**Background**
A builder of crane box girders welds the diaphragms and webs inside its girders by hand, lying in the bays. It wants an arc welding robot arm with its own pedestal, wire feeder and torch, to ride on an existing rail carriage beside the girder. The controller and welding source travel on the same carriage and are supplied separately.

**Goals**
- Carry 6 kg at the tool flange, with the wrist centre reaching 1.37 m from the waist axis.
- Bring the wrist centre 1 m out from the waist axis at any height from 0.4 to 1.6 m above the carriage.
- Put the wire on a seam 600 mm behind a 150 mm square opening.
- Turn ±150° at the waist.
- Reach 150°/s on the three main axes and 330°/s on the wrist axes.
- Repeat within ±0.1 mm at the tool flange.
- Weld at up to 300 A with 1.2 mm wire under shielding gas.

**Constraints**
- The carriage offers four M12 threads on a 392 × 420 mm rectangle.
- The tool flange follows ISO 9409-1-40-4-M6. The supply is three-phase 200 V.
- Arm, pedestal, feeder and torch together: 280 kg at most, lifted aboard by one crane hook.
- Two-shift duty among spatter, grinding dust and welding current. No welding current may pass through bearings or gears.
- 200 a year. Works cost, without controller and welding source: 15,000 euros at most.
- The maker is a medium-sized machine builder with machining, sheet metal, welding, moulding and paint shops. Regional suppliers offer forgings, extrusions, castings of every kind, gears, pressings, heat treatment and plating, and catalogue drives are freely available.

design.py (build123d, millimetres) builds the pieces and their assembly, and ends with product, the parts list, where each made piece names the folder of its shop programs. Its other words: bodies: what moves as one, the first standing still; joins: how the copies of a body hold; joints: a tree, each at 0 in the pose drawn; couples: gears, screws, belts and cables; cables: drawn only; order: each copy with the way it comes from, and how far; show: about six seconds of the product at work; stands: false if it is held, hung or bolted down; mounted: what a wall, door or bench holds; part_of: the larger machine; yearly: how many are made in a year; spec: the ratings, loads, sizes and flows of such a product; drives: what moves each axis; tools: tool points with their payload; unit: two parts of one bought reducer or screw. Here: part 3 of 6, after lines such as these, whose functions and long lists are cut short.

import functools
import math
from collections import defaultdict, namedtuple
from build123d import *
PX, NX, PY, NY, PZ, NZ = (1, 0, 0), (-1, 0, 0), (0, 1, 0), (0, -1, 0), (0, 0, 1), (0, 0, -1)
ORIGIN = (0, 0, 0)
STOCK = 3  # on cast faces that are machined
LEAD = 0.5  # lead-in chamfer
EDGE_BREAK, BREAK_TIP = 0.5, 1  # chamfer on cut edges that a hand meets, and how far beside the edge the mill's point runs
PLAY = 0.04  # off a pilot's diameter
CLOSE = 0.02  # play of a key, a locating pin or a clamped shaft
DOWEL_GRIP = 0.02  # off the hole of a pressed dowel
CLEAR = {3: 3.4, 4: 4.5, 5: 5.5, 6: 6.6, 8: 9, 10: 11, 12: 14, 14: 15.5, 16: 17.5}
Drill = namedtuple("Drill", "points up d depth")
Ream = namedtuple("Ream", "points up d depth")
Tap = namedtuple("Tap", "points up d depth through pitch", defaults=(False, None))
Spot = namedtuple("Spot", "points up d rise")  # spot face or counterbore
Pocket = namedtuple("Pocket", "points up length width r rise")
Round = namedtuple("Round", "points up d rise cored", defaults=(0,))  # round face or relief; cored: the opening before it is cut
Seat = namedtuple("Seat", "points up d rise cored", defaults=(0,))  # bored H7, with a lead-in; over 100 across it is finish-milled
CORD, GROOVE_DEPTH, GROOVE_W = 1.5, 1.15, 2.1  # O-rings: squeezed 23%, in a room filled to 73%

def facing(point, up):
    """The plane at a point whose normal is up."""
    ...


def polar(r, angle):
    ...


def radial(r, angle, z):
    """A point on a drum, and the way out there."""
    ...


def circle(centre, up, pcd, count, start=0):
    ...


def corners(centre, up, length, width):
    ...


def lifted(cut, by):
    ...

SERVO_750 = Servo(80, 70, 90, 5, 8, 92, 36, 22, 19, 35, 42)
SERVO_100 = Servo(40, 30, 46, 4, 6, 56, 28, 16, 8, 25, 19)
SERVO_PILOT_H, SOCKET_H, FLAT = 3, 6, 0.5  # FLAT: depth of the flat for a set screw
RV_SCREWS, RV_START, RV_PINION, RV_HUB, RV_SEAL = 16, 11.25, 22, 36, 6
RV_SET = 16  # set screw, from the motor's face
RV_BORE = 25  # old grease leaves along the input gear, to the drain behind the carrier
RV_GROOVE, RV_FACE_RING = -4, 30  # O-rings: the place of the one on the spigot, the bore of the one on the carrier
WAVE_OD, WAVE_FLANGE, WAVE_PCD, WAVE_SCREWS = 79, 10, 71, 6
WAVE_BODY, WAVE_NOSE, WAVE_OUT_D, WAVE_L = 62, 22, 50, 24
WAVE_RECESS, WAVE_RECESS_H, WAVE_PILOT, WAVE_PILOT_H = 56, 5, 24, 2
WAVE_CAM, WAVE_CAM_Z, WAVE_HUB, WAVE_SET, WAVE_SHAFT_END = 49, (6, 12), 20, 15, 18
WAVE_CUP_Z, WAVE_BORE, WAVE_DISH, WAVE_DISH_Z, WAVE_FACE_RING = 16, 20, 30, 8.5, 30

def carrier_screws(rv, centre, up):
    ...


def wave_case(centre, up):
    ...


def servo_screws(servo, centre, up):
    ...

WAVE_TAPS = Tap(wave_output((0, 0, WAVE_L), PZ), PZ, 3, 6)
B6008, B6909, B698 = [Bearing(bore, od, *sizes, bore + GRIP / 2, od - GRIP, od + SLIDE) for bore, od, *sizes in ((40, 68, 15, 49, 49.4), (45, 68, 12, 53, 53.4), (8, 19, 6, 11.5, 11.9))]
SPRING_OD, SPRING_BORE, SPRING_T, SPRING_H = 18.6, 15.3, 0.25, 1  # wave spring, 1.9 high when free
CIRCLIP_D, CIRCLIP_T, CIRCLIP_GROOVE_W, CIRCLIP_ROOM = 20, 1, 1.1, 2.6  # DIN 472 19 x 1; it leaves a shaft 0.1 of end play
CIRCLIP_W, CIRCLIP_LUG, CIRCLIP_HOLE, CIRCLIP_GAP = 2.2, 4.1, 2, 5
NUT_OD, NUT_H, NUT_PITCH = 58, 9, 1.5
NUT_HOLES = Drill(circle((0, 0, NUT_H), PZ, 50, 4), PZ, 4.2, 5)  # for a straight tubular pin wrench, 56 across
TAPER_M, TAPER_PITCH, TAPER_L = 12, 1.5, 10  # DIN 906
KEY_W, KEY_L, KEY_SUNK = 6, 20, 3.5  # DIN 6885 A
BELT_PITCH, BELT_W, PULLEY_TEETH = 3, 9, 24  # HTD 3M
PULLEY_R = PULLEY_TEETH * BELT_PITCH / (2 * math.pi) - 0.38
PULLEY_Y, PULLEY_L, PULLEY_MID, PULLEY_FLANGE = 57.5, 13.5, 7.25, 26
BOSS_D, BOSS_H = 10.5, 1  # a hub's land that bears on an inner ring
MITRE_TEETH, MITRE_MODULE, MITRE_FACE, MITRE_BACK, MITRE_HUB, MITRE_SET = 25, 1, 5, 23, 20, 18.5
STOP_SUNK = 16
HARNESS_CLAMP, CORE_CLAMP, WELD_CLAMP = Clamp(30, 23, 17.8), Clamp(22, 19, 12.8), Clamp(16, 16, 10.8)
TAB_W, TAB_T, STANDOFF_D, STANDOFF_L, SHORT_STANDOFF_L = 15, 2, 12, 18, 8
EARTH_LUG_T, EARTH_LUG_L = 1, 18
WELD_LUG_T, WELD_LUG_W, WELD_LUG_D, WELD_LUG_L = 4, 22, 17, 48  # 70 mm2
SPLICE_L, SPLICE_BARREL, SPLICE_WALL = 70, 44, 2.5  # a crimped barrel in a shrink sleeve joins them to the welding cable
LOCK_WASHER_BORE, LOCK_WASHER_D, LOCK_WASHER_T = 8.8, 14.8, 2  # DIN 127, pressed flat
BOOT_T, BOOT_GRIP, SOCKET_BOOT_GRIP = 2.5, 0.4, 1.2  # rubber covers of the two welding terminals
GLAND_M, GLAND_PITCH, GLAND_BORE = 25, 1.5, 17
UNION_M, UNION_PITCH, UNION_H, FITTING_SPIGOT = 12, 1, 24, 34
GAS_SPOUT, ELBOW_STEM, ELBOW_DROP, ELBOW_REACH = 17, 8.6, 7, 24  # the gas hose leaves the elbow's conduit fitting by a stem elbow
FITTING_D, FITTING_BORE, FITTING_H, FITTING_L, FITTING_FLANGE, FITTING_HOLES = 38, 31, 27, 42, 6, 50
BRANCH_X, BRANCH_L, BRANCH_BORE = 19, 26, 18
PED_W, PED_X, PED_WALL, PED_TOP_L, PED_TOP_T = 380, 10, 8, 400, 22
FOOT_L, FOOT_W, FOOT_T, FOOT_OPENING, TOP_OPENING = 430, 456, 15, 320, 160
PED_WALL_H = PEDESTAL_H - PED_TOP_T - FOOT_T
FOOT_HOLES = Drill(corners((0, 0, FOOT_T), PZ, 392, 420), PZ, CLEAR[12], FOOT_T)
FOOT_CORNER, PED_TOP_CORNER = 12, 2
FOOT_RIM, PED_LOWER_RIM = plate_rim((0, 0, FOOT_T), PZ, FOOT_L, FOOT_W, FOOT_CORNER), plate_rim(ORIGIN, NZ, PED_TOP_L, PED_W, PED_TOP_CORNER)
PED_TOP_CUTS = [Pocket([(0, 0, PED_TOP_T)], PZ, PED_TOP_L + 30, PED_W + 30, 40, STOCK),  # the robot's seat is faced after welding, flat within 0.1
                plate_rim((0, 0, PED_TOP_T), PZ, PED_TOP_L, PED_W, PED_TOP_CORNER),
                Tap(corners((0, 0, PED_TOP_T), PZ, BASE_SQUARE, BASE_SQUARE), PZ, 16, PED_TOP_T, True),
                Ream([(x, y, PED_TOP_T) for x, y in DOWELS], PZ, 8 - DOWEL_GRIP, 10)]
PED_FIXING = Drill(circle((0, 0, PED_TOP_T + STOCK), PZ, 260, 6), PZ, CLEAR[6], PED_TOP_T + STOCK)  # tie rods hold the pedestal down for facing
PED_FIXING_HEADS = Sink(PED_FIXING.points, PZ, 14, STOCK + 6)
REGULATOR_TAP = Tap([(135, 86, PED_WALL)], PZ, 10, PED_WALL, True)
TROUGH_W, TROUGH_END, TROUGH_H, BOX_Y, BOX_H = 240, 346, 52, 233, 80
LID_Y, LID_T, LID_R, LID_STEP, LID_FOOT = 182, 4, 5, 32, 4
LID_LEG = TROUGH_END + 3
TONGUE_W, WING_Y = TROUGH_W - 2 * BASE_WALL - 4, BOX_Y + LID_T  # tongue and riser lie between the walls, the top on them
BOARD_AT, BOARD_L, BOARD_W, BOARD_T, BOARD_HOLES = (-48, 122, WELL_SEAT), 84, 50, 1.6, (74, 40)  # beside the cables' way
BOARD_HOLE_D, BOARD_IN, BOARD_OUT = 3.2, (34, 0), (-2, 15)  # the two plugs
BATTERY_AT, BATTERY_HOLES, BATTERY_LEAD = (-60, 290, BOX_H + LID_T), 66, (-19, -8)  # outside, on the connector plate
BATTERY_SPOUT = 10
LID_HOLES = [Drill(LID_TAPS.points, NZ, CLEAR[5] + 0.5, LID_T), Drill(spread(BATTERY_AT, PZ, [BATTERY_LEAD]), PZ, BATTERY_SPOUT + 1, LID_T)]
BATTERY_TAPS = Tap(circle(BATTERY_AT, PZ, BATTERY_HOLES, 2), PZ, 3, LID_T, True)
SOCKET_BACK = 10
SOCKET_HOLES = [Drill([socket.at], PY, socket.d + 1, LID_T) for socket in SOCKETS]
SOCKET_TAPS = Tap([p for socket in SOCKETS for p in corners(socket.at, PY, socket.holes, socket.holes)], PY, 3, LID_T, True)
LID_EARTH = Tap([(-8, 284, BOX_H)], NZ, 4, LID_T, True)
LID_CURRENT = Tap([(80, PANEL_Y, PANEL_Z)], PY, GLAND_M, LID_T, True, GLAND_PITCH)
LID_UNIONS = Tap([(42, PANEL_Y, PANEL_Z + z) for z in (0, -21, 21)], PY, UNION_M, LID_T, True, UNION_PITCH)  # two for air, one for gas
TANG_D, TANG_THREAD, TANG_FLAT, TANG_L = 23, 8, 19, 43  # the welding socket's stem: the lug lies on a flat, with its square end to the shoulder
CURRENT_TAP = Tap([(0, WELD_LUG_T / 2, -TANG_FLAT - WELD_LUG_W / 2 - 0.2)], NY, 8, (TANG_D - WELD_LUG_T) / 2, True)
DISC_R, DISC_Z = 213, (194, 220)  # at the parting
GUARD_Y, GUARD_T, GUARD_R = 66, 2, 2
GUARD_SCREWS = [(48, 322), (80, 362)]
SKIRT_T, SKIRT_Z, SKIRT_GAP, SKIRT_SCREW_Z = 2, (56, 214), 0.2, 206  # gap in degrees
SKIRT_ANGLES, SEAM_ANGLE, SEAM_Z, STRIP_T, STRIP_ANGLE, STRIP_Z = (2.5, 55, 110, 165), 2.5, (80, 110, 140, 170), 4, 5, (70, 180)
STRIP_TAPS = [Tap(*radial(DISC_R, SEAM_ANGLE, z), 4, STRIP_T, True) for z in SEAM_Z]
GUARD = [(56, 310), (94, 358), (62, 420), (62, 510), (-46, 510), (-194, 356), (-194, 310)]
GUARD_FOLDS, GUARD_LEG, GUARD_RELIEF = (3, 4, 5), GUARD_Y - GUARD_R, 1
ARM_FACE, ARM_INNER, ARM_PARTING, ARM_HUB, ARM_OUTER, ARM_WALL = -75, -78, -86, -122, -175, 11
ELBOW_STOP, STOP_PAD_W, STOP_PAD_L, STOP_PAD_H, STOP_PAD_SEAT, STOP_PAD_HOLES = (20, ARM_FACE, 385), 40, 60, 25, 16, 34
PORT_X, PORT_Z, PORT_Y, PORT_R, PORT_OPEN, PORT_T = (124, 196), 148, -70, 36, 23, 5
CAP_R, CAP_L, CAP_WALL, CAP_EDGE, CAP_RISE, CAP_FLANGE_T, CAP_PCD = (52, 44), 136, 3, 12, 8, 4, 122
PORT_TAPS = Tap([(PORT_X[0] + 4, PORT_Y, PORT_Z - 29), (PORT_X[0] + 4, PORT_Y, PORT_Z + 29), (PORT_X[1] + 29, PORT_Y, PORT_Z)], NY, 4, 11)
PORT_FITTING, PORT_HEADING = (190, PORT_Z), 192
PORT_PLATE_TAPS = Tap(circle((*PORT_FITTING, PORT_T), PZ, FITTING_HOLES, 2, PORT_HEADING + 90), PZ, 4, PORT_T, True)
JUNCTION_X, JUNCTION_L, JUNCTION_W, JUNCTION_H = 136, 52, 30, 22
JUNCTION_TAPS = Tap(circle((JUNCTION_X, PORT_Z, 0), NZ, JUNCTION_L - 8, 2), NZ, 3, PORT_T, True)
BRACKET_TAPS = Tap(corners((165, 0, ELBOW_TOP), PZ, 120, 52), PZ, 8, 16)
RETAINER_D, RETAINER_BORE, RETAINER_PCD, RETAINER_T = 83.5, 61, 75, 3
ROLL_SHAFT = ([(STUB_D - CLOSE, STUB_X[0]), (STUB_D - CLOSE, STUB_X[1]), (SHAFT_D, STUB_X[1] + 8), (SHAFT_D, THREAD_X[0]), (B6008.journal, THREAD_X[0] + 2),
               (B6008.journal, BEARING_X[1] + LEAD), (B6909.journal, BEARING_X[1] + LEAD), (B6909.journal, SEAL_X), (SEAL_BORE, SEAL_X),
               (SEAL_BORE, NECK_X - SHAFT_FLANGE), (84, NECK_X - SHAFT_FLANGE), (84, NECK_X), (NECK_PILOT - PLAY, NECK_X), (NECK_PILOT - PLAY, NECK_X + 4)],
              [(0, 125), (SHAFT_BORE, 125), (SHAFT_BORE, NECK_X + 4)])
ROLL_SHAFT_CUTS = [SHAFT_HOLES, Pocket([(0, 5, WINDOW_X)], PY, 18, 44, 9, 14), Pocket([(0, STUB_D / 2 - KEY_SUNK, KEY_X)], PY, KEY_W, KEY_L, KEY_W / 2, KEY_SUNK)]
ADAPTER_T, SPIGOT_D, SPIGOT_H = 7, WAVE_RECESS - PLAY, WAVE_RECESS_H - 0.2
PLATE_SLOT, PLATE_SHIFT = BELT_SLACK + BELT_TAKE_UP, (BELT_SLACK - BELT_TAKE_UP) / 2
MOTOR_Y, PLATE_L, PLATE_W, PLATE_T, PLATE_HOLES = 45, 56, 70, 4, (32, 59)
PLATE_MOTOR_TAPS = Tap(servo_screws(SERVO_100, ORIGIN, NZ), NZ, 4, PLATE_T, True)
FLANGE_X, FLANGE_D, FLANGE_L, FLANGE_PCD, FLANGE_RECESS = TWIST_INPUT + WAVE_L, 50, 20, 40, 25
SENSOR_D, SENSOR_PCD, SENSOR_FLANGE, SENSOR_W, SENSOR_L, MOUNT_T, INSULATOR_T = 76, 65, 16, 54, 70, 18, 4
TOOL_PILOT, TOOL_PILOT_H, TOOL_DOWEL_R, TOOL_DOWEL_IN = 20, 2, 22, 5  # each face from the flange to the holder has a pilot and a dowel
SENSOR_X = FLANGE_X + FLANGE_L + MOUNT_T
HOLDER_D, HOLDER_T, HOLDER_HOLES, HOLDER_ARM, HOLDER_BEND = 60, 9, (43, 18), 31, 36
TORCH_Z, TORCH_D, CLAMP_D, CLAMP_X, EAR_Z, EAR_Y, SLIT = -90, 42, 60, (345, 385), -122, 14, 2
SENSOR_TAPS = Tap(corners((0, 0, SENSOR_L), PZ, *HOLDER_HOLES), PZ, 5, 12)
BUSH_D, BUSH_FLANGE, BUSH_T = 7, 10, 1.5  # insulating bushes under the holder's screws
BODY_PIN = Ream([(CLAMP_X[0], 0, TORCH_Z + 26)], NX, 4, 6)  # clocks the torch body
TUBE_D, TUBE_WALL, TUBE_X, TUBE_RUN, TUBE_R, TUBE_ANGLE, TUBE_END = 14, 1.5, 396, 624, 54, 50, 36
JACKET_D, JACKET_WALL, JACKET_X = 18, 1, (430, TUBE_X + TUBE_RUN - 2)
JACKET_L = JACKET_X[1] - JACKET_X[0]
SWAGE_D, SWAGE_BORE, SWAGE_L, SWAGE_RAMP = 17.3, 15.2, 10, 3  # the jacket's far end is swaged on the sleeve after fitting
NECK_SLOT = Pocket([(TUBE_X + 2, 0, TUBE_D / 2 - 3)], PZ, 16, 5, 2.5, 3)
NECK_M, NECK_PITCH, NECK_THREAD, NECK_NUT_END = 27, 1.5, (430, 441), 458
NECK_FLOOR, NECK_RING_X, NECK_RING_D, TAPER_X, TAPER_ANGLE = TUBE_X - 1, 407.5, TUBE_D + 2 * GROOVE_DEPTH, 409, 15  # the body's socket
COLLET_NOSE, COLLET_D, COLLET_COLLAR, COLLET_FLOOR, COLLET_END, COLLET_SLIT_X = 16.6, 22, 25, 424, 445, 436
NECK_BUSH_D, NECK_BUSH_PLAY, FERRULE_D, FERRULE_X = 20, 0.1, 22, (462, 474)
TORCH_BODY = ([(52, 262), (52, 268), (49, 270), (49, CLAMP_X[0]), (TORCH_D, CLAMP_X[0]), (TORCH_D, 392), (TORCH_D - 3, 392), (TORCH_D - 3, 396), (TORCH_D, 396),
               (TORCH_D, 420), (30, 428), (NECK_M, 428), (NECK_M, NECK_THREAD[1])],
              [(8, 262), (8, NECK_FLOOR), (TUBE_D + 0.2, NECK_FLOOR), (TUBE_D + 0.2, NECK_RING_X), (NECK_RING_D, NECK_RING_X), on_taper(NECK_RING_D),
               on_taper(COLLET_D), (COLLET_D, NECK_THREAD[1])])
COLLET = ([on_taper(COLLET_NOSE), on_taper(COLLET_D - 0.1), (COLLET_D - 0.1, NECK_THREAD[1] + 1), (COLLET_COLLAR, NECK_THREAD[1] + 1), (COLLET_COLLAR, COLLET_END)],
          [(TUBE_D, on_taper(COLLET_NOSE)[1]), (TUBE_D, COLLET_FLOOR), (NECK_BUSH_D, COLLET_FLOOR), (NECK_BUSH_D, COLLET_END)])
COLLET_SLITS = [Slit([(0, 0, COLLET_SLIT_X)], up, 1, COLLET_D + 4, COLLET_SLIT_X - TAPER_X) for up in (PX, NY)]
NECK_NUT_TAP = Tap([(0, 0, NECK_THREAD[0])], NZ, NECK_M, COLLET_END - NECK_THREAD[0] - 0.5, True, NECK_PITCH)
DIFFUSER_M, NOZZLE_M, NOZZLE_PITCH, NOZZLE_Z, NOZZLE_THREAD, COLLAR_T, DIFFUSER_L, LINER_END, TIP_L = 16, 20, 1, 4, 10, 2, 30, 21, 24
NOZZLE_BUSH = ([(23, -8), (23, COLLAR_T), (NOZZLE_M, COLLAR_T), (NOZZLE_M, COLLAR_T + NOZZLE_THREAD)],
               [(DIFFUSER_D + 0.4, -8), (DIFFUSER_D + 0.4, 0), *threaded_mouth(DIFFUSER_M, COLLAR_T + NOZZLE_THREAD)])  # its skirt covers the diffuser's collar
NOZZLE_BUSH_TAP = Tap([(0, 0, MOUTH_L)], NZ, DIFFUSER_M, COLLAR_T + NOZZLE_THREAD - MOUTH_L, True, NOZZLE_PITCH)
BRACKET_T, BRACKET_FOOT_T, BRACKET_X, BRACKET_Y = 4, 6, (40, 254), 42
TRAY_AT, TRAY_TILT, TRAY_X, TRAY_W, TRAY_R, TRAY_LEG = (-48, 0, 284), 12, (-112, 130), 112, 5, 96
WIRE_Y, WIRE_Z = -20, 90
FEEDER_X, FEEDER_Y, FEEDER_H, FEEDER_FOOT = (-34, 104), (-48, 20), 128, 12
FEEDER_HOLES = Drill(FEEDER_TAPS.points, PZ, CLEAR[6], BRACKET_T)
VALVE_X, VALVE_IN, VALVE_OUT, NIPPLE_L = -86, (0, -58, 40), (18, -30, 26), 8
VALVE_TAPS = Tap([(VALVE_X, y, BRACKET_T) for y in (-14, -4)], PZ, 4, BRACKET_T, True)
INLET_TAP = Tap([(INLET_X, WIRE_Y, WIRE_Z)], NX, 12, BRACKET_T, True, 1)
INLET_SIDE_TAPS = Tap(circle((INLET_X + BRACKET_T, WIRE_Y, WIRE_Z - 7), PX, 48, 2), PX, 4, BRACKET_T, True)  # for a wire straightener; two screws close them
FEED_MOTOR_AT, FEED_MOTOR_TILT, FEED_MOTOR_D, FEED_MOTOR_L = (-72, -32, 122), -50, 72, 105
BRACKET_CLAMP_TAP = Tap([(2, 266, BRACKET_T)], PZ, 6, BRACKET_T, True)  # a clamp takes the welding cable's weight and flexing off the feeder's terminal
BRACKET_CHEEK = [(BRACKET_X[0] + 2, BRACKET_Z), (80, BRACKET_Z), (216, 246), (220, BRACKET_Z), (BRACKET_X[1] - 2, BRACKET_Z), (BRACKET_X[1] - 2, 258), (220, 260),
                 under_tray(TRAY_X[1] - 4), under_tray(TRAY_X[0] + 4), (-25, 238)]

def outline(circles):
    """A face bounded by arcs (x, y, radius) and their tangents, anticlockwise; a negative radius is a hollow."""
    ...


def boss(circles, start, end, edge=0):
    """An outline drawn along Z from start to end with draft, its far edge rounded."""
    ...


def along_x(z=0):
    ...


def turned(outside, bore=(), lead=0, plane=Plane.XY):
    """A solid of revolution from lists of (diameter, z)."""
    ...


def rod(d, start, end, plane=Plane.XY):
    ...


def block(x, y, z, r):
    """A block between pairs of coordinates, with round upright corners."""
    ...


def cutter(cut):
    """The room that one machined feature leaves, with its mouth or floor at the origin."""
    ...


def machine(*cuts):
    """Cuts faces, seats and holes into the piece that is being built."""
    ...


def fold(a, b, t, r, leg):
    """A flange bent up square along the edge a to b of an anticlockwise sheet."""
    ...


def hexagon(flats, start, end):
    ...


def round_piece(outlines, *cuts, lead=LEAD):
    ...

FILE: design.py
def make_neck_jacket():
    land = JACKET_L - SWAGE_L
    walls = [[(d, 0), (d, land - SWAGE_RAMP), (swaged, land), (swaged, JACKET_L)] for d, swaged in ((JACKET_D, SWAGE_D), (JACKET_D - 2 * JACKET_WALL, SWAGE_BORE))]
    with BuildPart() as jacket:
        add(turned(*walls))
        chamfer(jacket.edges().group_by(Axis.Z)[-1].sort_by(SortBy.RADIUS)[0], LEAD)
    return jacket.part


def make_neck_collet():
    return round_piece(COLLET, *COLLET_SLITS)


CAP_HOLES = Drill(circle((0, -CAP_RISE, 0), PZ, CAP_PCD, 2), NZ, CLEAR[4], CAP_FLANGE_T)


def cap_form(inset=0):
    with BuildPart() as form:
        Cone(CAP_R[0] - inset, CAP_R[1] - inset, CAP_L - inset, align=(Align.CENTER, Align.CENTER, Align.MIN))
        fillet(form.faces().sort_by(Axis.Z)[-1].edges(), CAP_EDGE - inset)
    return form.solid()


def make_rear_cap():
    left, right = [(x, y, 8) for x, y, _ in CAP_HOLES.points]
    with BuildPart() as cap:
        add(cap_form())
        add(boss([left, (0, 0, CAP_R[0] + 1), right, (0, 0, CAP_R[0] + 1)], 0, CAP_FLANGE_T))
        add(cap_form(CAP_WALL), mode=Mode.SUBTRACT)
        machine(CAP_HOLES)
    return cap.part


# ================================================================ plate and sheet
def blank(length, width, r=0, holes=()):
    """A rectangular blank; holes are (points, diameter)."""
    with BuildSketch() as flat:
        RectangleRounded(length, width, r) if r else Rectangle(length, width)
        for points, d in holes:
            with Locations(*[p[:2] for p in points]):
                Circle(d / 2, mode=Mode.SUBTRACT)
    return flat.face()


def plate(flat, t, *cuts):
    with BuildPart() as piece:
        extrude(flat, t, dir=PZ)
        machine(*cuts)
    return piece.part


def pedestal_foot_flat():
    return blank(FOOT_L, FOOT_W, FOOT_CORNER, [([ORIGIN], FOOT_OPENING), (FOOT_HOLES.points, FOOT_HOLES.d)])


def pedestal_wall_flat():
    return blank(PED_W - PED_WALL, PED_WALL_H)


def pedestal_top_flat():
    return blank(PED_TOP_L, PED_W, PED_TOP_CORNER, [([ORIGIN], TOP_OPENING)])


def make_pedestal_foot():
    return plate(pedestal_foot_flat(), FOOT_T, FOOT_RIM)


def make_pedestal_wall():
    with BuildPart() as wall:
        extrude(pedestal_wall_flat(), PED_WALL, dir=PZ)
        inner, *_, outer = wall.edges().group_by(Axis.Z)
        chamfer([*outer, inner.sort_by(Axis.X)[0]], EDGE_BREAK)  # one end lies open at the corner
    return wall.part


def make_pedestal_rear_wall():
    with BuildPart() as wall:
        add(make_pedestal_wall())
        machine(REGULATOR_TAP)
    return wall.part


def make_pedestal_top():
    return plate(pedestal_top_flat(), PED_TOP_T + STOCK, PED_FIXING, PED_FIXING_HEADS, PED_LOWER_RIM, *PED_TOP_CUTS)


def make_connector_plate():
    tongue, riser, top, leg = BOX_H - LID_STEP + LID_T / 2, BOX_Y - LID_R - LID_T / 2, BOX_H + LID_T / 2, LID_LEG + LID_T / 2
    with BuildPart() as lid:
        with BuildLine(Plane.YZ.offset(-TROUGH_W / 2)) as middle:
            FilletPolyline((LID_Y, tongue), (riser, tongue), (riser, top), (leg, top), (leg, LID_FOOT), radius=LID_R + LID_T / 2)
        with BuildSketch(facing((0, LID_Y, tongue), PY)):
            Rectangle(TROUGH_W, LID_T)
        sweep(path=middle.wire())
        with BuildSketch():
            with GridLocations(TROUGH_W, 0, 2, 1):
                Rectangle(TROUGH_W - TONGUE_W, 2 * WING_Y)
        extrude(amount=BOX_H + LID_T, mode=Mode.SUBTRACT)
        machine(*LID_HOLES, *SOCKET_HOLES, SOCKET_TAPS, LID_CURRENT, LID_UNIONS, LID_EARTH, BATTERY_TAPS)
    return lid.part


def conduit_plate_flat():
    with BuildSketch() as flat:
        add(outline([(x, PORT_Z, PORT_R) for x in PORT_X]))
        with Locations(PORT_FITTING):
            Circle((FITTING_SPIGOT + 1) / 2, mode=Mode.SUBTRACT)
        with Locations(*[(x, z) for x, _, z in PORT_TAPS.points]):
            Circle(CLEAR[4] / 2, mode=Mode.SUBTRACT)
    return flat.face()


def make_conduit_plate():
    return plate(conduit_plate_flat(), PORT_T, PORT_PLATE_TAPS, JUNCTION_TAPS)


def bearing_retainer_flat():
    with BuildSketch() as flat:
        Circle(RETAINER_D / 2)
        Circle(RETAINER_BORE / 2, mode=Mode.SUBTRACT)
        with PolarLocations(RETAINER_PCD / 2, 4, 45):
            Circle(CLEAR[4] / 2, mode=Mode.SUBTRACT)
    return flat.face()


def make_bearing_retainer():
    return plate(bearing_retainer_flat(), RETAINER_T)


def motor_plate_flat():
    with BuildSketch() as flat:
        add(blank(PLATE_L, PLATE_W, 6, [([ORIGIN], SERVO_100.pilot + 0.4)]))
        with GridLocations(*PLATE_HOLES, 2, 2):  # slots that tension the belt
            SlotCenterToCenter(PLATE_SLOT, CLEAR[4], mode=Mode.SUBTRACT)
    return flat.face()


def make_motor_plate():
    return plate(motor_plate_flat(), PLATE_T, PLATE_MOTOR_TAPS)


INSULATOR = ([(TOOL_PILOT - PLAY, -TOOL_PILOT_H), (TOOL_PILOT - PLAY, 0), (SENSOR_W + 4, 0), (SENSOR_W + 4, INSULATOR_T), (TOOL_PILOT - PLAY, INSULATOR_T), (TOOL_PILOT - PLAY, INSULATOR_T + TOOL_PILOT_H)], [])
INSULATOR_HOLES = [Drill(corners((0, 0, INSULATOR_T), PZ, *HOLDER_HOLES), PZ, CLEAR[5], INSULATOR_T), Drill([(0, TOOL_DOWEL_R, INSULATOR_T)], PZ, 6.3, INSULATOR_T)]


def make_insulator():
    return round_piece(INSULATOR, *INSULATOR_HOLES)


def rolled(r, t, z, start, end):
    with BuildPart() as shell:
        with BuildSketch(Plane.XZ.rotated((0, 0, start))):
            with Locations((r, z[0])):
                Rectangle(t, z[1] - z[0], align=Align.MIN)
        revolve(axis=Axis.Z, revolution_arc=end - start)
    return shell.part


SKIRT_HOLE_D = CLEAR[5] + 0.5
SKIRT_TURN = 45  # a half lies so that the broken edges of its ends face along X and Y
SKIRT_ENDS = SKIRT_TURN + SKIRT_GAP, SKIRT_TURN + 180 - SKIRT_GAP
SKIRT_HOLES = [(SKIRT_TURN + angle, SKIRT_SCREW_Z, SKIRT_HOLE_D) for angle in SKIRT_ANGLES] + [(SKIRT_TURN + SEAM_ANGLE, z, CLEAR[4] + 0.5) for z in SEAM_Z]


def make_skirt():
    with BuildPart() as skirt:
        add(rolled(DISC_R, SKIRT_T, SKIRT_Z, *SKIRT_ENDS))
        chamfer(skirt.edges().filter_by(lambda edge: edge.length > 2 * SKIRT_T), EDGE_BREAK)
        machine(*[Drill(*radial(DISC_R + SKIRT_T, angle, z), d, SKIRT_T) for angle, z, d in SKIRT_HOLES])
    return skirt.part


def make_seam_strip():
    with BuildPart() as strip:
        add(rolled(DISC_R - STRIP_T, STRIP_T, STRIP_Z, -STRIP_ANGLE, STRIP_ANGLE))
        machine(*STRIP_TAPS)
    return strip.part


def guard_folds(hand):
    """The guard's side as seen from inside, and the ends of its folds."""
    points = [Vector(hand * x, z) for x, z in GUARD]
    folds = []
    for k in GUARD_FOLDS:
        a, b = (points[k], points[k + 1])[::hand]
        way = (b - a).normalized() * GUARD_RELIEF
        folds.append((tuple(a + way)[:2], tuple(b - way)[:2]))
    return [tuple(p)[:2] for p in points[::hand]], folds


def guard(hand):
    side, folds = guard_folds(hand)
    with BuildPart() as half:
        with BuildSketch():
            Polygon(*side, align=None)
            with Locations(*[(hand * x, z) for x, z in GUARD_SCREWS]):
                Circle(SKIRT_HOLE_D / 2, mode=Mode.SUBTRACT)
        extrude(amount=GUARD_T)
        add([fold(a, b, GUARD_T, GUARD_R, GUARD_LEG) for a, b in folds])
    return half.part


def make_left_guard():
    return guard(1)


def make_right_guard():
    return guard(-1)


def bracket_foot_flat():
    middle = sum(BRACKET_X) / 2
    return blank(BRACKET_X[1] - BRACKET_X[0], 2 * (BRACKET_Y + BRACKET_T) + 4, 2, [([(x - middle, y) for x, y, _ in BRACKET_TAPS.points], CLEAR[8])])


def make_bracket_foot():
    return plate(bracket_foot_flat(), BRACKET_FOOT_T)


def bracket_cheek_flat():
    with BuildSketch() as flat:
        Polygon(*BRACKET_CHEEK, align=None)
        fillet(flat.vertices().sort_by_distance(BRACKET_CHEEK[2])[0], 5)
    return flat.face()


def make_bracket_cheek():
    with BuildPart() as cheek:
        extrude(bracket_cheek_flat(), BRACKET_T, dir=PZ)
        chamfer(cheek.edges().filter_by(Axis.Z, reverse=True), EDGE_BREAK)
        machine(BRACKET_CLAMP_TAP)
    return cheek.part


TRAY_RELIEF = [(18, -TRAY_W / 2), (26, 4 - TRAY_W / 2), (48, 4 - TRAY_W / 2), (56, -TRAY_W / 2)]  # keeps the edge off the welding cable
TRAY = [(TRAY_X[0], -TRAY_W / 2), *TRAY_RELIEF, (TRAY_X[1], -TRAY_W / 2), (TRAY_X[1], TRAY_W / 2), (TRAY_X[0], TRAY_W / 2)]


def make_feeder_tray():
    with BuildPart() as tray:
        with BuildSketch():
            Polygon(*TRAY, align=None)
        extrude(amount=BRACKET_T)
        add(fold(TRAY[-1], TRAY[0], BRACKET_T, TRAY_R, TRAY_LEG))
        machine(FEEDER_HOLES, VALVE_TAPS, INLET_TAP, INLET_SIDE_TAPS)
    return tray.part


def make_battery_board():
    return plate(blank(BOARD_L, BOARD_W, 0, [(corners(ORIGIN, PZ, *BOARD_HOLES), BOARD_HOLE_D)]), BOARD_T)


# ================================================================ bought drive units
def servo_block(servo, start, end):
    """A length of the motor's square body, with the corners relieved for its screws."""
    with BuildPart() as body:
        with BuildSketch(Plane.XY.offset(start)):
            Rectangle(servo.frame, servo.frame)
            with PolarLocations(servo.pcd / 2 + servo.screw * 1.1, 4, 45):
                Circle(servo.screw * 2.05, mode=Mode.SUBTRACT)
        extrude(amount=end - start)
    return body.solid()


def plugs_at_rear(servo):
    """The small motors have their power socket on the brake, next to the encoder's."""
    return servo.frame == SERVO_100.frame


def power_socket(servo):
    return servo.frame / 2 + SOCKET_H, 0, -servo.stator + (-servo.brake / 2 if plugs_at_rear(servo) else 14)


def encoder_socket(servo):
    return servo.frame / 2 + SOCKET_H, 0, -servo.stator - servo.brake - servo.encoder / 2


def keyed_socket(mouth, length, width):
    x, _, z = mouth
    with BuildPart() as socket:
        with Locations((x, 0, z)):
            Box(length, width, 12, align=(Align.MAX, Align.CENTER, Align.CENTER))
            with Locations((0, 0, 5)):
                Box(8, 3, 2, mode=Mode.SUBTRACT)
    return socket.solid()


def stator(servo):
    with BuildPart() as housing:
        add(block(*[(-servo.frame / 2, servo.frame / 2)] * 2, (-servo.flange, 0), servo.screw))
        add(servo_block(servo, -servo.stator, -servo.flange))
        add(turned([(servo.pilot - PLAY, -1), (servo.pilot - PLAY, SERVO_PILOT_H)], lead=LEAD))
        if not plugs_at_rear(servo):
            add(keyed_socket(power_socket(servo), SOCKET_H + 1, 15))
        add([rod(servo.rotor + 1, -servo.stator, -servo.flange - 6), rod(servo.shaft + 0.1, -servo.stator, 5)], mode=Mode.SUBTRACT)
        machine(Drill(servo_screws(servo, ORIGIN, PZ), PZ, CLEAR[servo.screw], servo.flange))
    return housing.part


def rotor(servo):
    with BuildPart() as shaft:
        add(turned([(servo.shaft, -servo.stator - servo.brake - 8), (servo.shaft, 0.2 - servo.stator), (servo.rotor, 0.2 - servo.stator), (servo.rotor, -servo.flange - 6.2),
                    (servo.shaft, -servo.flange - 6.2), (servo.shaft, servo.reach)], lead=LEAD))
        if servo.shaft > 10:  # the key that comes with the motor
            add(block((-servo.shaft / 2 - 2.5, 0), (-KEY_W / 2, KEY_W / 2), (8, servo.reach - 2), 0.3))
        with Locations((servo.shaft / 2 - FLAT, 0, 10)):
            Box(FLAT, servo.shaft, servo.reach, align=(Align.MIN, Align.CENTER, Align.MIN), mode=Mode.SUBTRACT)
    return shaft.part


def brake(servo):
    with BuildPart() as housing:
        add(servo_block(servo, -servo.stator - servo.brake, -servo.stator))
        if plugs_at_rear(servo):
            add(keyed_socket(power_socket(servo), SOCKET_H + 1, 15))
        Hole(servo.shaft / 2 + 0.05, 400)
    return housing.part


def encoder(servo):
    face = -servo.stator - servo.brake
    with BuildPart() as cap:
        add(turned([(servo.frame * 0.8, face - servo.encoder), (servo.frame * 0.8, face)], lead=1.5))
        add(keyed_socket(encoder_socket(servo), servo.frame * 0.3, 12))
        add(rod(servo.shaft + 0.5, face - 9, face), mode=Mode.SUBTRACT)
    return cap.part


def spigot_ring(rv):
    return rv.spigot - 2 * GROOVE_DEPTH


def cycloid_case(rv):
    land, floor, low, high = rv.spigot - PLAY, spigot_ring(rv), RV_GROOVE - GROOVE_W / 2, RV_GROOVE + GROOVE_W / 2
    outside = [(land, -rv.depth), (land, low), (floor, low), (floor, high), (land, high), (land, 0), (rv.od, 0), (rv.od, rv.flange), (rv.spigot - 1, rv.flange), (rv.spigot - 1, rv.nose)]
    bore = [(rv.carrier + 0.1, -rv.depth), (rv.carrier + 0.1, -16), (rv.carrier + 8.1, -16), (rv.carrier + 8.1, 8), (rv.carrier + 0.1, 8),
            (rv.carrier + 0.1, rv.nose - RV_SEAL), (rv.carrier + 12, rv.nose - RV_SEAL), (rv.carrier + 12, rv.nose)]
    return round_piece((outside, bore), Drill(circle(ORIGIN, NZ, rv.pcd, RV_SCREWS, RV_START), NZ, CLEAR[rv.screw], rv.flange))


def carrier_taps(rv):
    return Tap(carrier_screws(rv, (0, 0, rv.out), PZ), PZ, rv.out_screw, rv.thread)


def cycloid_carrier(rv):
    outside = [(rv.carrier, 1 - rv.depth), (rv.carrier, -15.95), (rv.carrier + 8, -15.95), (rv.carrier + 8, 7.95), (rv.carrier - PLAY, 7.95), (rv.carrier - PLAY, rv.out)]
    crank_caps = Round(circle((0, 0, rv.out - 1), PZ, 2 * rv.crank_r, rv.cranks, 180 / rv.cranks), PZ, rv.crank_d, 1)
    return round_piece((outside, [(RV_HUB + 2, 1 - rv.depth), (RV_HUB + 2, -17), (RV_BORE, -17), (RV_BORE, rv.out)]), carrier_taps(rv), crank_caps)


def pinion_tap(rv):
    return Tap([(RV_HUB / 2, 0, RV_SET - rv.motor)], PX, 6, (RV_HUB - SERVO_750.shaft) / 2 + 0.5, True)


def cycloid_pinion(rv):
    """The input gear, with a keyed hub for the motor's shaft; its teeth are not drawn."""
    start, end = 4 - rv.motor, SERVO_750.reach + 1 - rv.motor
    with BuildPart() as pinion:
        add(turned([(RV_HUB, start), (RV_HUB, end + 3), (RV_PINION, end + 3), (RV_PINION, rv.out - 14)], lead=LEAD))
        add([rod(SERVO_750.shaft + 0.02, start, end), block((-SERVO_750.shaft / 2 - 2.8, 0), (-KEY_W / 2 - 0.01, KEY_W / 2 + 0.01), (start, end), 0.2)], mode=Mode.SUBTRACT)
        machine(pinion_tap(rv))
    return pinion.part


def lip_seal(bore, od, width):
    """The lip is drawn free, inside the shaft's diameter."""
    wall = min(2, (od - bore) / 6)
    shaft, lip, back, rim = bore / 2, bore / 2 - width * wall / 16, bore / 2 + 1.25 * wall, od / 2
    with BuildPart() as seal:
        with BuildSketch(Plane.XZ):
            Polygon((rim, 0), (rim, width), (shaft + wall / 2, width), (shaft + wall / 4, 1.5 * wall), (lip, wall), (lip, wall / 2), (back, wall / 2), (back, width - wall), (rim - wall, width - wall), (rim - wall, 0), align=None)
        revolve(axis=Axis.Z)
    return seal.part


def o_ring(bore):
    with BuildPart() as seal:
        Torus((bore + CORD) / 2, CORD / 2)
    return seal.part


def make_wave_housing():
    """Circular spline and the crossed roller bearing's outer ring."""
    outside = [(WAVE_OD, 0), (WAVE_OD, WAVE_FLANGE), (WAVE_BODY - PLAY, WAVE_FLANGE), (WAVE_BODY - PLAY, WAVE_NOSE)]
    bore = [(WAVE_RECESS + 2 * GROOVE_W, 0), (WAVE_RECESS + 2 * GROOVE_W, GROOVE_DEPTH), (WAVE_RECESS, GROOVE_DEPTH), (WAVE_RECESS, WAVE_RECESS_H),
            (WAVE_CAM + 3, WAVE_RECESS_H), (WAVE_CAM + 3, 12), (WAVE_OUT_D + 4.1, 12), (WAVE_OUT_D + 4.1, 19), (WAVE_OUT_D + 0.1, 19), (WAVE_OUT_D + 0.1, WAVE_NOSE)]
    return round_piece((outside, bore), Drill(wave_case(ORIGIN, NZ), NZ, CLEAR[4], WAVE_FLANGE), lead=0.3)


def make_wave_output(hollow=False):
    """Flexspline and output flange."""
    outside = [(WAVE_CAM + 2.6, WAVE_CAM_Z[0]), (WAVE_CAM + 2.6, 12.05), (WAVE_OUT_D + 4, 12.05), (WAVE_OUT_D + 4, 18.95), (WAVE_OUT_D - PLAY, 18.95), (WAVE_OUT_D - PLAY, WAVE_L)]
    rooms = [Round([(0, 0, z + 0.5)], NZ, d, WAVE_L) for d, z in ((WAVE_CAM + 0.2, WAVE_CUP_Z), (WAVE_HUB + 4, WAVE_SHAFT_END + 1))]
    with BuildPart() as output:
        add(round_piece((outside, []), *rooms, Seat([(0, 0, WAVE_L - WAVE_PILOT_H)], PZ, WAVE_PILOT, WAVE_PILOT_H), WAVE_TAPS, lead=0.3))
        if hollow:  # an O-ring in the face closes the bore
            machine(Drill([ORIGIN], NZ, WAVE_BORE, WAVE_L))
            add(turned(*[[(d, WAVE_L - GROOVE_DEPTH), (d, WAVE_L)] for d in (WAVE_FACE_RING + 2 * GROOVE_W, WAVE_FACE_RING)]), mode=Mode.SUBTRACT)
    return output.part


def hub_tap(r, z):
    return Tap([(r, 0, z)], PX, 4, r - B698.bore / 2 + FLAT, True)


GENERATOR_TAP, PULLEY_TAP, MITRE_TAP = hub_tap(WAVE_HUB / 2, WAVE_SET), hub_tap(PULLEY_R, PULLEY_MID), hub_tap(MITRE_HUB / 2, MITRE_SET)


def make_wave_generator():
    """The cam in its flexible bearing, and beside it the hub that takes the set screw."""
    outside = [(BOSS_D, SPIGOT_H), (BOSS_D, WAVE_DISH_Z), (WAVE_DISH, WAVE_DISH_Z), (WAVE_DISH, WAVE_CAM_Z[0]), *[(WAVE_CAM, z) for z in WAVE_CAM_Z], (WAVE_HUB, WAVE_CAM_Z[1]), (WAVE_HUB, WAVE_SHAFT_END)]
    return round_piece((outside, [(B698.bore + PLAY, SPIGOT_H), (B698.bore + PLAY, WAVE_SHAFT_END)]), GENERATOR_TAP, lead=0.2)


def make_pulley():
    rim = BOSS_H + 1
    with BuildPart() as pulley:
        add(turned([(BOSS_D, 0), (BOSS_D, BOSS_H), (PULLEY_FLANGE, BOSS_H), (PULLEY_FLANGE, rim), (2 * PULLEY_R, rim), (2 * PULLEY_R, PULLEY_L - 1), (PULLEY_FLANGE, PULLEY_L - 1), (PULLEY_FLANGE, PULLEY_L)],
                   [(B698.bore + PLAY, 0), (B698.bore + PLAY, PULLEY_L)]))
        with BuildSketch(Plane.XY.offset(rim)):
            with PolarLocations(PULLEY_R - 0.25, PULLEY_TEETH):
                Circle(1.05)
        extrude(amount=PULLEY_L - 1 - rim, mode=Mode.SUBTRACT)
        machine(PULLEY_TAP)
    return pulley.part


def belt(centres):
    line = PULLEY_TEETH * BELT_PITCH / math.tau
    half = centres + math.pi * line

    def point(s, r):
        s %= 2 * half
        if s >= half:
            x, y = point(s - half, r)
            return centres - x, -y
        turn = max(s - centres, 0) / line
        return min(s, centres) + r * math.sin(turn), r * math.cos(turn)

    tooth = [(-0.95, 0.02), (-0.45, -1.1), (0.45, -1.1), (0.95, 0.02)]
    teeth = Wire.make_polygon([point(k * BELT_PITCH + u, PULLEY_R + h) for k in range(round(2 * half / BELT_PITCH)) for u, h in tooth])
    with BuildPart() as loop:
        extrude(Face(outline([(0, 0, PULLEY_R + 1.2), (centres, 0, PULLEY_R + 1.2)]).outer_wire(), [teeth]), BELT_W, dir=PZ)
    return loop.part


def make_mitre_gear():
    """The apex of the pitch cone is the origin."""
    r = MITRE_TEETH * MITRE_MODULE / 2
    toe = 1 - MITRE_FACE / (r * math.sqrt(2))

    def heel(height, across=0):
        return Vector(r + height / math.sqrt(2), across, r - height / math.sqrt(2))

    flank = [(-1.6, 0.95), (-0.6, 0.88), (0, 0.72), (0.5, 0.53), (1, 0.29)]
    form = [heel(h * MITRE_MODULE, w * MITRE_MODULE) for h, w in flank + [(h, -w) for h, w in flank[::-1]]]
    root, back = heel(-1.25 * MITRE_MODULE) * 1.01, heel(-3.5 * MITRE_MODULE) * 1.01
    small, land = root * (toe - 0.02), MITRE_BACK + CIRCLIP_ROOM
    with BuildPart() as gear:
        add(turned([(2 * small.X, small.Z), (2 * root.X, root.Z), (MITRE_HUB, back.Z), (MITRE_HUB, MITRE_BACK - BOSS_H), (BOSS_D, MITRE_BACK - BOSS_H), (BOSS_D, land)],
                   [(B698.bore + PLAY, small.Z), (B698.bore + PLAY, land)]))
        tooth = Solid.make_loft([Wire.make_polygon(form), Wire.make_polygon([p * toe for p in form])], ruled=True)
        add([tooth.rotate(Axis.Z, 360 * k / MITRE_TEETH) for k in range(MITRE_TEETH)])
        machine(MITRE_TAP)
    return gear.part


def ring(bore, od, width, lead=0):
    return round_piece(([(od, 0), (od, width)], [(bore, 0), (bore, width)]), lead=lead)


def make_wave_spring():
    def edge(d):
        return Edge.make_spline([(*polar(d / 2, a), (SPRING_H - SPRING_T) / 2 * (1 + polar(1, 3 * a)[0])) for a in range(0, 360, 10)], periodic=True)

    with BuildPart() as spring:
        extrude(Face.make_surface_from_curves(edge(SPRING_BORE), edge(SPRING_OD)), SPRING_T, dir=PZ)
    return spring.part


def make_circlip():
    rim = CIRCLIP_D / 2
    eye, across = rim - CIRCLIP_LUG + CIRCLIP_HOLE, CIRCLIP_GAP / 2 + CIRCLIP_HOLE
    turn = math.degrees(math.asin(across / eye))
    with BuildPart() as clip:
        with BuildSketch():
            Circle(rim + CIRCLIP_W)
            with Locations((0, -0.2 * CIRCLIP_W)):  # the ring thins toward its lugs
                Circle(rim - 0.8 * CIRCLIP_W, mode=Mode.SUBTRACT)
            with Locations(Rot(0, 0, turn) * Pos(-CIRCLIP_GAP / 4, -rim)):
                Rectangle(2 * CIRCLIP_HOLE + CIRCLIP_GAP / 2, 2 * CIRCLIP_LUG)
            mirror(about=Plane.YZ)
            Circle(rim, mode=Mode.INTERSECT)
            Rectangle(CIRCLIP_GAP, CIRCLIP_D, align=(Align.CENTER, Align.MAX), mode=Mode.SUBTRACT)
            with Locations(*[polar(eye, side * turn - 90) for side in (-1, 1)]):
                Circle(CIRCLIP_HOLE / 2, mode=Mode.SUBTRACT)
        extrude(amount=CIRCLIP_T)
    return clip.part


def make_lock_nut():
    return round_piece(([(47, 0), (NUT_OD, 2.5), (NUT_OD, NUT_H)], [(B6008.bore, 0), (B6008.bore, NUT_H)]), NUT_HOLES, lead=0)


def make_key():
    with BuildPart() as key:
        with BuildSketch():
            SlotOverall(KEY_L, KEY_W, rotation=90)
        extrude(amount=KEY_W)
    return key.part


# ================================================================ fasteners and fittings
CAP_HEAD = {3: (5.5, 2.5), 4: (7, 3), 5: (8.5, 4), 6: (10, 5), 8: (13, 6), 10: (16, 8), 12: (18, 10), 14: (21, 12)}
BUTTON_HEAD = {4: (7.6, 2.2, 2.5), 5: (9.5, 2.75, 3)}


def shank(d, length):
    return [(d * 0.8, -length), (d, d * 0.1 - length), (d, 0)]


def cap_screw(d, length):
    head, key = CAP_HEAD[d]
    with BuildPart() as screw:
        add(turned([*shank(d, length), (head, 0), (head, d * 0.9), (head - d * 0.2, d)]))
        add(hexagon(key, d * 0.45, d), mode=Mode.SUBTRACT)
    return screw.part


def button_screw(d, length):
    head, height, key = BUTTON_HEAD[d]
    with BuildPart() as screw:
        add(turned([*shank(d, length), (head, 0), (head, height * 0.15), (head * 0.85, height * 0.55), (head * 0.45, height)]))
        add(hexagon(key, height * 0.3, height), mode=Mode.SUBTRACT)
    return screw.part


def set_screw(d, length):
    with BuildPart() as screw:
        add(turned(shank(d, length)))
        add(hexagon(d / 2, -d / 2, 0), mode=Mode.SUBTRACT)
    return screw.part


def hex_bolt(d, length, flats, head):
    with BuildPart() as bolt:
        add([turned(shank(d, length)), hexagon(flats, 0, head)])
    return bolt.part


def dowel(d, length):
    return round_piece(([(d, 0), (d, length)], []))


def eye_bolt(size):
    with BuildPart() as eye:
        add(turned([*shank(size.d, size.length), (size.collar, 0), (size.collar, 0.15 * size.collar), (0.65 * size.collar, size.neck)]))
        with Locations(Plane.XZ * Pos(0, size.h - size.outer / 2)):
            Torus((size.outer + size.inner) / 4, (size.outer - size.inner) / 4)
    return eye.part


def screw_plug(size):
    with BuildPart() as plug:
        add(turned([*shank(size.d, size.length), (size.collar, 0), (size.collar, 3)]))
        add(hexagon(size.key, -2, 3), mode=Mode.SUBTRACT)
    return plug.part


def make_taper_plug():
    with BuildPart() as plug:
        with Locations((0, 0, -TAPER_L / 2)):  # the thread tapers 1:16
            Cone(TAPER_M / 2 - TAPER_L / 64, TAPER_M / 2 + TAPER_L / 64, TAPER_L)
        chamfer(plug.edges().group_by(Axis.Z)[0] + plug.edges().group_by(Axis.Z)[-1], 0.6 * TAPER_PITCH)
        add(hexagon(6, -5, 0), mode=Mode.SUBTRACT)
    return plug.part


def buffer(stop):
    return ring(stop.d, stop.buffer, stop.shoulder - STOP_SUNK, 1)


def stop_screw(stop):
    top = stop.shoulder + stop.head_h
    with BuildPart() as screw:
        add(turned([*shank(stop.screw, stop.thread), (stop.d - PLAY, 0), (stop.d - PLAY, stop.shoulder), (stop.head, stop.shoulder), (stop.head, top)], lead=0.3))
        add(hexagon(stop.d / 2, top - 6, top), mode=Mode.SUBTRACT)
    return screw.part


def cable_clamp(size):
    """The screw's hole is the origin, and the cable runs along Y."""
    with BuildPart() as clamp:
        with BuildSketch(Plane.XZ):
            with Locations((-TAB_W / 2, 0)):
                Rectangle(size.tab + TAB_W / 2, TAB_T, align=Align.MIN)
            with Locations((size.tab, size.h)):
                Circle(size.h)
                Circle(size.d / 2, mode=Mode.SUBTRACT)
        extrude(amount=TAB_W / 2, both=True)
        machine(Drill([ORIGIN], NZ, 6.4, TAB_T))
    return clamp.part


def make_earth_lug():
    with BuildPart() as lug:
        add([block((-4.25, 10), (-4.25, 4.25), (0, EARTH_LUG_T), 4), rod(4.5, 8, EARTH_LUG_L, along_x(2.4))])
        machine(Drill([ORIGIN], NZ, 4.3, EARTH_LUG_T))
    return lug.part


def make_welding_lug():
    half = WELD_LUG_W / 2
    with BuildPart() as lug:
        add([block((-half, 22), (-half, half), (0, WELD_LUG_T), 2), turned([(3, 17), (WELD_LUG_D, 25), (WELD_LUG_D, WELD_LUG_L)], plane=along_x(WELD_LUG_T / 2))])
        machine(Drill([ORIGIN], NZ, 8.4, WELD_LUG_T))
    return lug.part


def make_welding_splice():
    """The cores enter from below, the cable from above."""
    end, barrel, cores, cable = SPLICE_L / 2, SPLICE_BARREL / 2, CORE_CLAMP.d, WELD_CLAMP.d
    with BuildPart() as splice:
        add(turned([(d + 2 * SPLICE_WALL, z) for d, z in ((cores, -end), (cores, -barrel), (WELD_LUG_D, 6 - barrel), (WELD_LUG_D, barrel), (cable, end))]))
        add([rod(cores, -end, -barrel), rod(cable, barrel, end)], mode=Mode.SUBTRACT)
    return splice.part


def make_lock_washer():
    with BuildPart() as washer:
        add(ring(LOCK_WASHER_BORE, LOCK_WASHER_D, LOCK_WASHER_T))
        with Locations(Pos(LOCK_WASHER_D / 2, 0, LOCK_WASHER_T / 2) * Rot(30, 0, 0)):
            Box(LOCK_WASHER_D / 2, 0.5, 4 * LOCK_WASHER_T, mode=Mode.SUBTRACT)
    return washer.part

def make_welding_socket():
    outside = [(TANG_D, -TANG_L), (TANG_D, -TANG_THREAD), (GLAND_M, -TANG_THREAD), (GLAND_M, 0), (36, 0), (36, 8), (30, 10), (30, 26)]
    flat = Pocket([(0, WELD_LUG_T / 2, -TANG_L)], NY, 2 * TANG_D, 2 * (TANG_L - TANG_FLAT), 1, TANG_D)
    return round_piece((outside, []), flat, CURRENT_TAP, Drill([(0, 0, 26)], PZ, 13, 22))


def make_socket_boot():
    """It is slid up the cores, over lug and screw, and grips the socket's stem and the cores."""
    start, end, room = -TANG_THREAD - 0.5, CURRENT_TAP.points[0][2] - WELD_LUG_L - 12, 29
    stem, cores = TANG_D - SOCKET_BOOT_GRIP, CORE_CLAMP.d - SOCKET_BOOT_GRIP
    outside = [(cores + 2 * BOOT_T, end), (cores + 2 * BOOT_T, end + 22), (room + 2 * BOOT_T, end + 34), (room + 2 * BOOT_T, start)]
    return round_piece((outside, [(cores, end), (cores, end + 23), (room, end + 35), (room, start - 13), (stem, start - 8), (stem, start)]))


def make_window_grommet():
    window = ROLL_SHAFT_CUTS[1]
    with BuildPart() as grommet:
        add(cutter(window).moved(facing(window.points[0], window.up).location))
        add(turned(*ROLL_SHAFT), mode=Mode.INTERSECT)
        machine(window._replace(length=window.length - 3, width=window.width - 3, r=window.r - 1.5))
    return grommet.part


def make_stop_pad():
    holes = Drill(circle(ORIGIN, NZ, STOP_PAD_HOLES, 2, 90), NZ, CLEAR[8], STOP_PAD_SEAT)
    return plate(blank(STOP_PAD_W, STOP_PAD_L, 3), STOP_PAD_H, holes, Spot(lifted(holes, -STOP_PAD_SEAT), PZ, 14, STOP_PAD_H - STOP_PAD_SEAT))


JUNCTION_WAYS = [(x, y) for x in (-13.5, -4.5, 4.5, 13.5) for y in (-7, 7)] + [(-21.5, -9)]


def make_harness_junction():
    """One row of sockets takes the encoders' plugs, the other the motors' larger ones, and the last socket the collision sensor's."""
    kinds = ((JUNCTION_WAYS[0:8:2], (8, 6)), (JUNCTION_WAYS[1:8:2], (7.5, 11)), (JUNCTION_WAYS[8:], (5.5, 5.5)))
    sockets = [Pocket([(x, -y, JUNCTION_H - 2) for x, y in ways], PZ, *size, 1, 2) for ways, size in kinds]
    return plate(blank(JUNCTION_L, JUNCTION_W, 4), JUNCTION_H, *sockets, Drill([(x - JUNCTION_X, 0, 0) for x, _, _ in JUNCTION_TAPS.points], NZ, CLEAR[3], JUNCTION_H))


def make_cable_gland():
    with BuildPart() as gland:
        add([turned([(GLAND_M, -8), (GLAND_M, 0), (26, 0), (26, 20), (20, 25)]), hexagon(28, 0, 5), hexagon(28, 9, 18)])
        Hole(GLAND_BORE / 2)
    return gland.part


def make_hose_union():
    with BuildPart() as union:
        add([turned([(UNION_M, -7), (UNION_M, 0), (15, 0), (15, UNION_H - 3), (17, UNION_H - 2), (17, UNION_H)]), hexagon(17, 0, 7)])
        Hole(4.3)
    return union.part


def make_hose_elbow():
    """Its stem points along Z, and its mouth looks along X."""
    with BuildPart() as elbow:
        add([rod(ELBOW_STEM, -ELBOW_DROP, 8), turned([(13, -7), (13, ELBOW_REACH - 10), (15, ELBOW_REACH - 9), (15, ELBOW_REACH)], lead=1, plane=along_x(-ELBOW_DROP))])
        add([rod(6, -ELBOW_DROP, 8), rod(8.2, -4, ELBOW_REACH, along_x(-ELBOW_DROP))], mode=Mode.SUBTRACT)
    return elbow.part


def make_tube_cap():
    return round_piece(([(9, 0), (13, 3), (13, 16), (10, 16), (10, 18), (12, 18), (12, 20)], [(0, 6), (6, 6), (6, 20)]))


def make_hose_coupling():
    return round_piece(([(17, -18), (17, -4), (14, -3), (14, 3), (17, 4), (17, 18)], [(HOSE_D, -18), (HOSE_D, 18)]))


def make_conduit_fitting(branch=False):
    """A flanged right-angle fitting; its mouth looks along X."""
    def elbow(d, start):
        with BuildPart() as pipe:
            with BuildLine(Plane.XZ):
                FilletPolyline((0, start), (0, FITTING_H), (FITTING_L, FITTING_H), radius=FITTING_D / 2 + 1)
            with BuildSketch(Plane.XY.offset(start)):
                Circle(d / 2)
            sweep()
        return pipe.solid()

    with BuildPart() as fitting:
        add([block((-21, 21), (-31, 31), (0, FITTING_FLANGE), 18), elbow(FITTING_D, 1), rod(FITTING_SPIGOT, -PORT_T - 1, 0)])
        add(rod(FITTING_D + 3, FITTING_L - 8, FITTING_L - 2, along_x(FITTING_H)))
        if branch:
            side = facing((BRANCH_X, 0, FITTING_H), NY)
            add([rod(BRANCH_BORE + 4, 0, BRANCH_L, side), rod(14, -GAS_SPOUT, 0, along_x(FITTING_H))])
            add([rod(BRANCH_BORE, 0, BRANCH_L, side), rod(ELBOW_STEM, -GAS_SPOUT, 0, along_x(FITTING_H))], mode=Mode.SUBTRACT)
        add(elbow(FITTING_BORE, -PORT_T - 1), mode=Mode.SUBTRACT)
        machine(Drill(circle(ORIGIN, NZ, FITTING_HOLES, 2, 90), NZ, CLEAR[4], FITTING_FLANGE))
    return fitting.part


def receptacle(socket):
    with BuildPart() as shell:
        add([block(*[(-socket.flange / 2, socket.flange / 2)] * 2, (0, 3), 5), rod(socket.d, -SOCKET_BACK, 0), rod(socket.barrel, 3, 22)])
        add(rod(socket.d - 2, 10, 22), mode=Mode.SUBTRACT)
        add(block((socket.d / 2 - 4, socket.d / 2), (-1.5, 1.5), (10, 20), 0.5))
        machine(Drill(corners(ORIGIN, NZ, socket.holes, socket.holes), NZ, CLEAR[3], 3))
    return shell.part


def make_battery():
    """The cells lie under the box's snap-on lid; their lead leaves by a spout that lines the hole in the plate."""
    with BuildPart() as box:
        add([block((-28, 28), (-17, 17), (0, 14), 3), block((-28.5, 28.5), (-17.5, 17.5), (14, 19), 3.5), block((-38, 38), (-6, 6), (0, 2), 3)])
        with Locations((*BATTERY_LEAD, -LID_T - 1)):
            add(ring(6, BATTERY_SPOUT, LID_T + 2, LEAD))
        machine(Drill(circle(ORIGIN, NZ, BATTERY_HOLES, 2), NZ, CLEAR[3], 2))
    return box.part


HOSE_D, HOSE_X, HOSE_H, HOSE_JOINT, TUBE_CAP = 10, 11, 9, (-14, ARM_OUTER - 12, 525), (12, ARM_OUTER - 8, 470)


def make_hose_clip():
    with BuildPart() as clip:
        add(block((-19, 19), (-7, 7), (0, 17), 3))
        machine(Drill([(x, 7, HOSE_H) for x in (-HOSE_X, HOSE_X)], PY, HOSE_D + 0.5, 14), Drill([ORIGIN], NZ, CLEAR[5], 17))
    return clip.part


CONDUIT_D, TIE_AT, TIE_TILT, TIE_W, TIE_T = 30, (-24, -146, -24), 13, 4.8, 1.3


def make_conduit_tie():
    with BuildPart() as tie:
        add(turned(*[[(d, -TIE_W / 2), (d, TIE_W / 2)] for d in (CONDUIT_D + TIE_T, CONDUIT_D - TIE_T)]))  # drawn tight into the conduit
        add(block((CONDUIT_D / 2, CONDUIT_D / 2 + 6), (-4, 4), (-4, 4), 1))
    return tie.part


def make_regulator():
    with BuildPart() as regulator:
        add([rod(10, -8, 0), block((-14, 14), (-24, 14), (0, 26), 4), turned([(22, 26), (22, 32), (38, 34), (38, 54), (30, 58)])])
    return regulator.part


SENSOR_DOWELS = [Ream([(FLANGE_PCD / 2, 0, 0)], NZ, 6 - DOWEL_GRIP, 7), Ream([(0, TOOL_DOWEL_R, SENSOR_L)], PZ, 6 - DOWEL_GRIP, TOOL_DOWEL_IN)]


def make_collision_sensor():
    half = SENSOR_W / 2
    with BuildPart() as sensor:
        add(turned([(SENSOR_D, 0), (SENSOR_D, SENSOR_FLANGE)], lead=1))
        add(block((-half, half), (-half, half), (SENSOR_FLANGE, SENSOR_L), 10))
        add(block((2 - half, -7), (half - 8, half + 9), (SENSOR_FLANGE + 16, SENSOR_L - 8), 2))  # side cover
        add(turned([(TOOL_PILOT - PLAY, -3), (TOOL_PILOT - PLAY, 1)], lead=LEAD))
        machine(Drill(circle(ORIGIN, NZ, SENSOR_PCD, 4), NZ, CLEAR[5], SENSOR_FLANGE), SENSOR_TAPS, *SENSOR_DOWELS, Seat([(0, 0, SENSOR_L - 3)], PZ, TOOL_PILOT, 3))
    return sensor.part


def make_sensor_switch():
    with BuildPart() as switch:
        add(block((-40, -7), (-SENSOR_W / 2 - 20, -SENSOR_W / 2), (26, 64), 3))
        add(rod(7, 0, 3, facing((-7, -SENSOR_W / 2 - 10, 56), PX)))  # cord grip
        add(turned([(6, 0), (6, 1), (3, 2.5)], plane=facing((-40, -SENSOR_W / 2 - 13, 46), NX)))  # lamp
    return switch.part


STRAP_X, STRAP_W, SLEEVE_CABLE = SENSOR_X + 3, 11, 45


def make_cable_strap():
    with BuildPart() as strap:
        with BuildSketch():
            add(outline([(0, 0, SENSOR_D / 2 + 1.5), (0, TORCH_Z, SLEEVE_CABLE / 2 + 3)]))
            add(outline([(0, 0, SENSOR_D / 2), (0, TORCH_Z, SLEEVE_CABLE / 2 + 1.5)]), mode=Mode.SUBTRACT)
        extrude(amount=STRAP_W)
    return strap.part


def make_torch_body():
    pin_r, key = BODY_PIN.points[0][2] - TORCH_Z, (NECK_SLOT.width - CLOSE) / 2
    with BuildPart() as body:
        add(round_piece(TORCH_BODY))
        add([block((-4, 4), (pin_r - 4, pin_r + 3), (CLAMP_X[0] - 8, CLAMP_X[0]), 1), rod(BODY_PIN.d - CLOSE, 0, BODY_PIN.depth - 1, Plane((0, pin_r, CLAMP_X[0])))])
        add(block((-key, key), (TUBE_D / 2 - TUBE_WALL - LEAD, TUBE_D / 2 + 1), (NECK_FLOOR, NECK_FLOOR + 8), 0.3))
        with BuildSketch(facing((-TORCH_D / 2, 0, 304), NX)):  # wire inch button
            SlotOverall(24, 8, rotation=90)
        extrude(amount=6)
        fillet(body.faces().filter_by(Plane.YZ).sort_by(Axis.X)[0].edges(), 1.5)
    return body.part


def make_neck_nut():
    with BuildPart() as nut:
        add([hexagon(30, NECK_THREAD[0], COLLET_END + 3), rod(24, COLLET_END, NECK_NUT_END)])
        machine(Drill([(0, 0, NECK_NUT_END)], PZ, NECK_BUSH_D + 0.2, NECK_NUT_END - NECK_THREAD[0]), NECK_NUT_TAP)
    return nut.part


def make_insulating_bush():
    return round_piece(([(BUSH_D, 0.3 - HOLDER_T), (BUSH_D, 0), (BUSH_FLANGE, 0), (BUSH_FLANGE, BUSH_T)], [(5.2, 0.3 - HOLDER_T), (5.2, BUSH_T)]), lead=0)


def make_nozzle_insulator():
    return round_piece(NOZZLE_BUSH, NOZZLE_BUSH_TAP)


def make_contact_tip():
    return round_piece(([*shank(6, 7), (8, 0), (8, TIP_L - 6), (5, TIP_L)], [(1.3, -7), (1.3, TIP_L)]), lead=0)


FEED_MOTOR = Pos(FEED_MOTOR_AT) * Rot(0, FEED_MOTOR_TILT, 0)
PLUG_L, PLUG_THREAD = 125, 14
PLUG_TAP = Tap([ORIGIN], NZ, 33, PLUG_THREAD + 4, False, 2)  # Euro torch connector, M33x2
OUTLET = facing((FEEDER_X[1], WIRE_Y, WIRE_Z), PX)
KNOB_X, KNOB_Y = (-92, 40), 13
KNOB_TAPS = Tap([(x, KNOB_Y, FEEDER_H) for x in KNOB_X], PZ, 6, 12)
FEED_ROLL_X, FEED_ROLL_D, FEED_ROLL_BORE, FEED_ROLL_W = (2, 72), 30, 7, 12
FEED_ROLLS = [(x, WIRE_Y - FEED_ROLL_W / 2, WIRE_Z + side * (FEED_ROLL_D + 0.2) / 2) for x in FEED_ROLL_X for side in (-1, 1)]
FEED_ROLL_TAPS = Tap([(x, y + FEED_ROLL_W - 0.5, z) for x, y, z in FEED_ROLLS], PY, 4, 12)
FEEDER_FOOT_TAPS = Tap(corners((35, -14, BRACKET_T + FEEDER_FOOT), NZ, 80, 20), NZ, 5, 10)
FEEDER_FOOT_SPOTS = Spot(lifted(FEEDER_FOOT_TAPS, 5), NZ, 11, FEEDER_FOOT - 5)  # the live heads stay 4 mm off the tray
GAS_PORT = (FEEDER_X[0], VALVE_OUT[1], BRACKET_T + VALVE_OUT[2])
FEEDER_TERMINAL = Tap([(76, FEEDER_Y[0] - 13, 96)], NY, 8, 15)  # its hood passes inside the lower arm when the elbow folds
